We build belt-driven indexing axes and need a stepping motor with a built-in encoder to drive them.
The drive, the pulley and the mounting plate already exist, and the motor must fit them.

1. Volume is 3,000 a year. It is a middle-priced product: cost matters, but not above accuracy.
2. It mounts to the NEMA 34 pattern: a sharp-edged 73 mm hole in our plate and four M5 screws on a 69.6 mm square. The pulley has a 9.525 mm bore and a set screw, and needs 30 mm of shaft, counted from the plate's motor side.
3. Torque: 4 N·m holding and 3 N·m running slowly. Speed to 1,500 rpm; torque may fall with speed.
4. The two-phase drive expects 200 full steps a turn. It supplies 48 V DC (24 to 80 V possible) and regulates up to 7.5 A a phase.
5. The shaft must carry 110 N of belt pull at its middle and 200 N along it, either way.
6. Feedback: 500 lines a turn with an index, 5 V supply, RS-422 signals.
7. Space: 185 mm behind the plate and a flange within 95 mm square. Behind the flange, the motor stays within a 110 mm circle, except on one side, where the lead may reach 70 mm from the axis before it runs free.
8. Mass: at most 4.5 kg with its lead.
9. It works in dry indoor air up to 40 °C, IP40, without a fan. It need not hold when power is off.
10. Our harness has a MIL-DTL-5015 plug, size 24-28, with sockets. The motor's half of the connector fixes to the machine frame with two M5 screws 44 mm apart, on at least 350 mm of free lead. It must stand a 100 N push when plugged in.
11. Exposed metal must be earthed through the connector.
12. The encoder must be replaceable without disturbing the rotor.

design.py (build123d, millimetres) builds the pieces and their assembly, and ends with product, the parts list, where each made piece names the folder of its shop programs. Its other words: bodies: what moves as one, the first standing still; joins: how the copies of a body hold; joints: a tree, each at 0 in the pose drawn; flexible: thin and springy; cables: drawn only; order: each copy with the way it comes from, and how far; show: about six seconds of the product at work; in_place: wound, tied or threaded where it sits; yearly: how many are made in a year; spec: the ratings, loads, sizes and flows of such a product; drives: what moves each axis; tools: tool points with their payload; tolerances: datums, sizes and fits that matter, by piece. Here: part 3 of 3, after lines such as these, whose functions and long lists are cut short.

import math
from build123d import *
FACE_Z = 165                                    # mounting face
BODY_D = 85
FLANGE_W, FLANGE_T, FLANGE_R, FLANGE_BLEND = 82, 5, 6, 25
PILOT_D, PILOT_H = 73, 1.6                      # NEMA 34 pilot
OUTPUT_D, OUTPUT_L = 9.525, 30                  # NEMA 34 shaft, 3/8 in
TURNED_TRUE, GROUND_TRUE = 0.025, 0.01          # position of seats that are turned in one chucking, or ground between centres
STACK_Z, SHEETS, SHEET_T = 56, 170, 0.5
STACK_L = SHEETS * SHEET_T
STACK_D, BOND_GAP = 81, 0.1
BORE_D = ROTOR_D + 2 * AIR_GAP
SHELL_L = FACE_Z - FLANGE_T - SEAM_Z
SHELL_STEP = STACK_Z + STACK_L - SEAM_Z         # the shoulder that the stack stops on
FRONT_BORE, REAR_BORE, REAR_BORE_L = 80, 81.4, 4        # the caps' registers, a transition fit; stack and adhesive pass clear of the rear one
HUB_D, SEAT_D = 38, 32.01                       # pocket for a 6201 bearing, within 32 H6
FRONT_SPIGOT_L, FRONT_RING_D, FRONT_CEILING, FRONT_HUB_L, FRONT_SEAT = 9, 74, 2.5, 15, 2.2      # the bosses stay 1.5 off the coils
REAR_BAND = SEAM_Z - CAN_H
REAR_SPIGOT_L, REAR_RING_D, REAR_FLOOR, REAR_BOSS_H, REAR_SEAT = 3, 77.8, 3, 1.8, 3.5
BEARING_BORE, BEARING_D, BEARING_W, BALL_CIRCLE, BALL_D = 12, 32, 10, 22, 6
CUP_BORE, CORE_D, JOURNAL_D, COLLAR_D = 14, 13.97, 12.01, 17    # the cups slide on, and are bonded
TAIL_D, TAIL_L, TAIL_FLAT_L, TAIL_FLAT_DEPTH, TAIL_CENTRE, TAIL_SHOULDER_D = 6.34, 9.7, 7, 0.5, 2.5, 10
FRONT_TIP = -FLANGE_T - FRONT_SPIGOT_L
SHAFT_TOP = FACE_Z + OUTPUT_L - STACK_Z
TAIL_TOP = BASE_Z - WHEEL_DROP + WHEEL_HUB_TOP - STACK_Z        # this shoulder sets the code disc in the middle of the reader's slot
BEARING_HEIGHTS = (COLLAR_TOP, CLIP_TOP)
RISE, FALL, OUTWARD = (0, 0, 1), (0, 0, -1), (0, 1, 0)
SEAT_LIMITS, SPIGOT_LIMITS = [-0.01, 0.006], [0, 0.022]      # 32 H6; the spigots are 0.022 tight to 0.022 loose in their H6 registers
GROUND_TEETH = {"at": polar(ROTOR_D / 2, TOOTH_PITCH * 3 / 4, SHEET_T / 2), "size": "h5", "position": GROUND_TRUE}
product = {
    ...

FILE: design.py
    # Of the 0.1 air gap, the limits below take at worst: bearing in its pocket 0.014, spigot 0.011, pocket to spigot 0.013, bore to registers 0.01, rotor 0.005.
    # The bearing's run-out, its clearance under the pull of belt and magnets, and a warm pocket come on top.
    "tolerances": {
        "Front cap": {"datums": [[BODY_D / 2 - 1.5, 0, -FLANGE_T], [FRONT_BORE / 2, 0, FRONT_TIP + FRONT_SPIGOT_L / 2]],
                      "features": [{"at": [FRONT_BORE / 2, 0, FRONT_TIP + FRONT_SPIGOT_L / 2], "size": SPIGOT_LIMITS},
                                   {"at": [0, 0, -FRONT_SEAT - BEARING_W / 2], "d": SEAT_D, "size": SEAT_LIMITS, "position": TURNED_TRUE, "ra": 0.8},
                                   {"at": [PILOT_D / 2, 0, PILOT_H / 2], "size": "h8", "position": 0.04}]},
        "Rear cap": {"datums": [[BODY_D / 2 - 1, 0, REAR_BAND], [REAR_BORE / 2, 0, REAR_BAND + REAR_SPIGOT_L / 2]],
                     "features": [{"at": [REAR_BORE / 2, 0, REAR_BAND + REAR_SPIGOT_L / 2], "size": SPIGOT_LIMITS},
                                  {"at": [0, 0, REAR_SEAT + BEARING_W / 2], "d": SEAT_D, "size": SEAT_LIMITS, "position": TURNED_TRUE, "ra": 0.8}]},
        "Shell": {"datums": [[BODY_D / 2 - 1, 0, 0], [REAR_BORE / 2, 0, REAR_BORE_L / 2]],
                  "features": [{"at": [REAR_BORE / 2, 0, REAR_BORE_L / 2], "size": "H6"}, {"at": [FRONT_BORE / 2, 0, SHELL_L - 4], "size": "H6", "position": 0.03},
                               {"at": [STACK_D / 2, 0, SHELL_STEP / 2], "size": "H8"}]},
        # the bore's position is to the shell's registers, on the finished stator
        "Stator lamination": {"features": [{"at": [BORE_D / 2, 0, SHEET_T / 2], "size": "H6", "position": 2 * GROUND_TRUE}]},
        # the journals come out 0.002 to 0.01 over 12, the output 9.512 to 9.525, and the tail 0.005 to 0.015 under the code wheel's 6.35
        "Shaft": {"datums": [[JOURNAL_D / 2, 0, z + BEARING_W / 2] for z in BEARING_HEIGHTS],
                  "features": [*[{"at": [JOURNAL_D / 2, 0, z + BEARING_W / 2], "size": "h5"} for z in BEARING_HEIGHTS],
                               {"at": [-CORE_D / 2, 0, STACK_L / 2], "size": "h6", "position": GROUND_TRUE},
                               {"at": [-OUTPUT_D / 2, 0, SHAFT_TOP - OUTPUT_L / 2], "size": [-0.013, 0], "position": GROUND_TRUE},
                               {"at": [-TAIL_D / 2, 0, TAIL_TOP - TAIL_L / 2], "size": [-0.005, 0.005], "position": GROUND_TRUE},
                               {"at": [-TAIL_SHOULDER_D / 2 + 1, 0, TAIL_TOP], "place": 0.05}]},
        # the teeth's position is to the shaft's journals, on the finished rotor
        "Rotor lamination": {"features": [GROUND_TEETH]},
        "Rotor rim lamination": {"features": [GROUND_TEETH]},
    },
    "tools": [{"on": "Shaft-1", "at": [0, 0, FACE_Z + OUTPUT_L / 2], "payload_kg": 11}],       # a bare motor has no payload; this is its 110 N of belt pull at mid-shaft
    "spec": {
        "grams": 3800,
        "volts": 48, "watts": 22, "ip": 40, "rpm": 1500,
        "ambient": 80,      # the air round the two boards, at rated current in a room of 40 C
        "mates": [["Front cap-1", "NEMA 34"]],
        "loads": [{"on": "Shaft-1", "newtons": 110, "way": [1, 0, 0], "at": [0, 0, FACE_Z + OUTPUT_L / 2]},
                  *[{"on": "Shaft-1", "newtons": 200, "way": list(way), "at": [0, 0, FACE_Z + OUTPUT_L]} for way in (RISE, FALL)],
                  {"joint": "shaft", "newton_metres": 4}],
    },
}
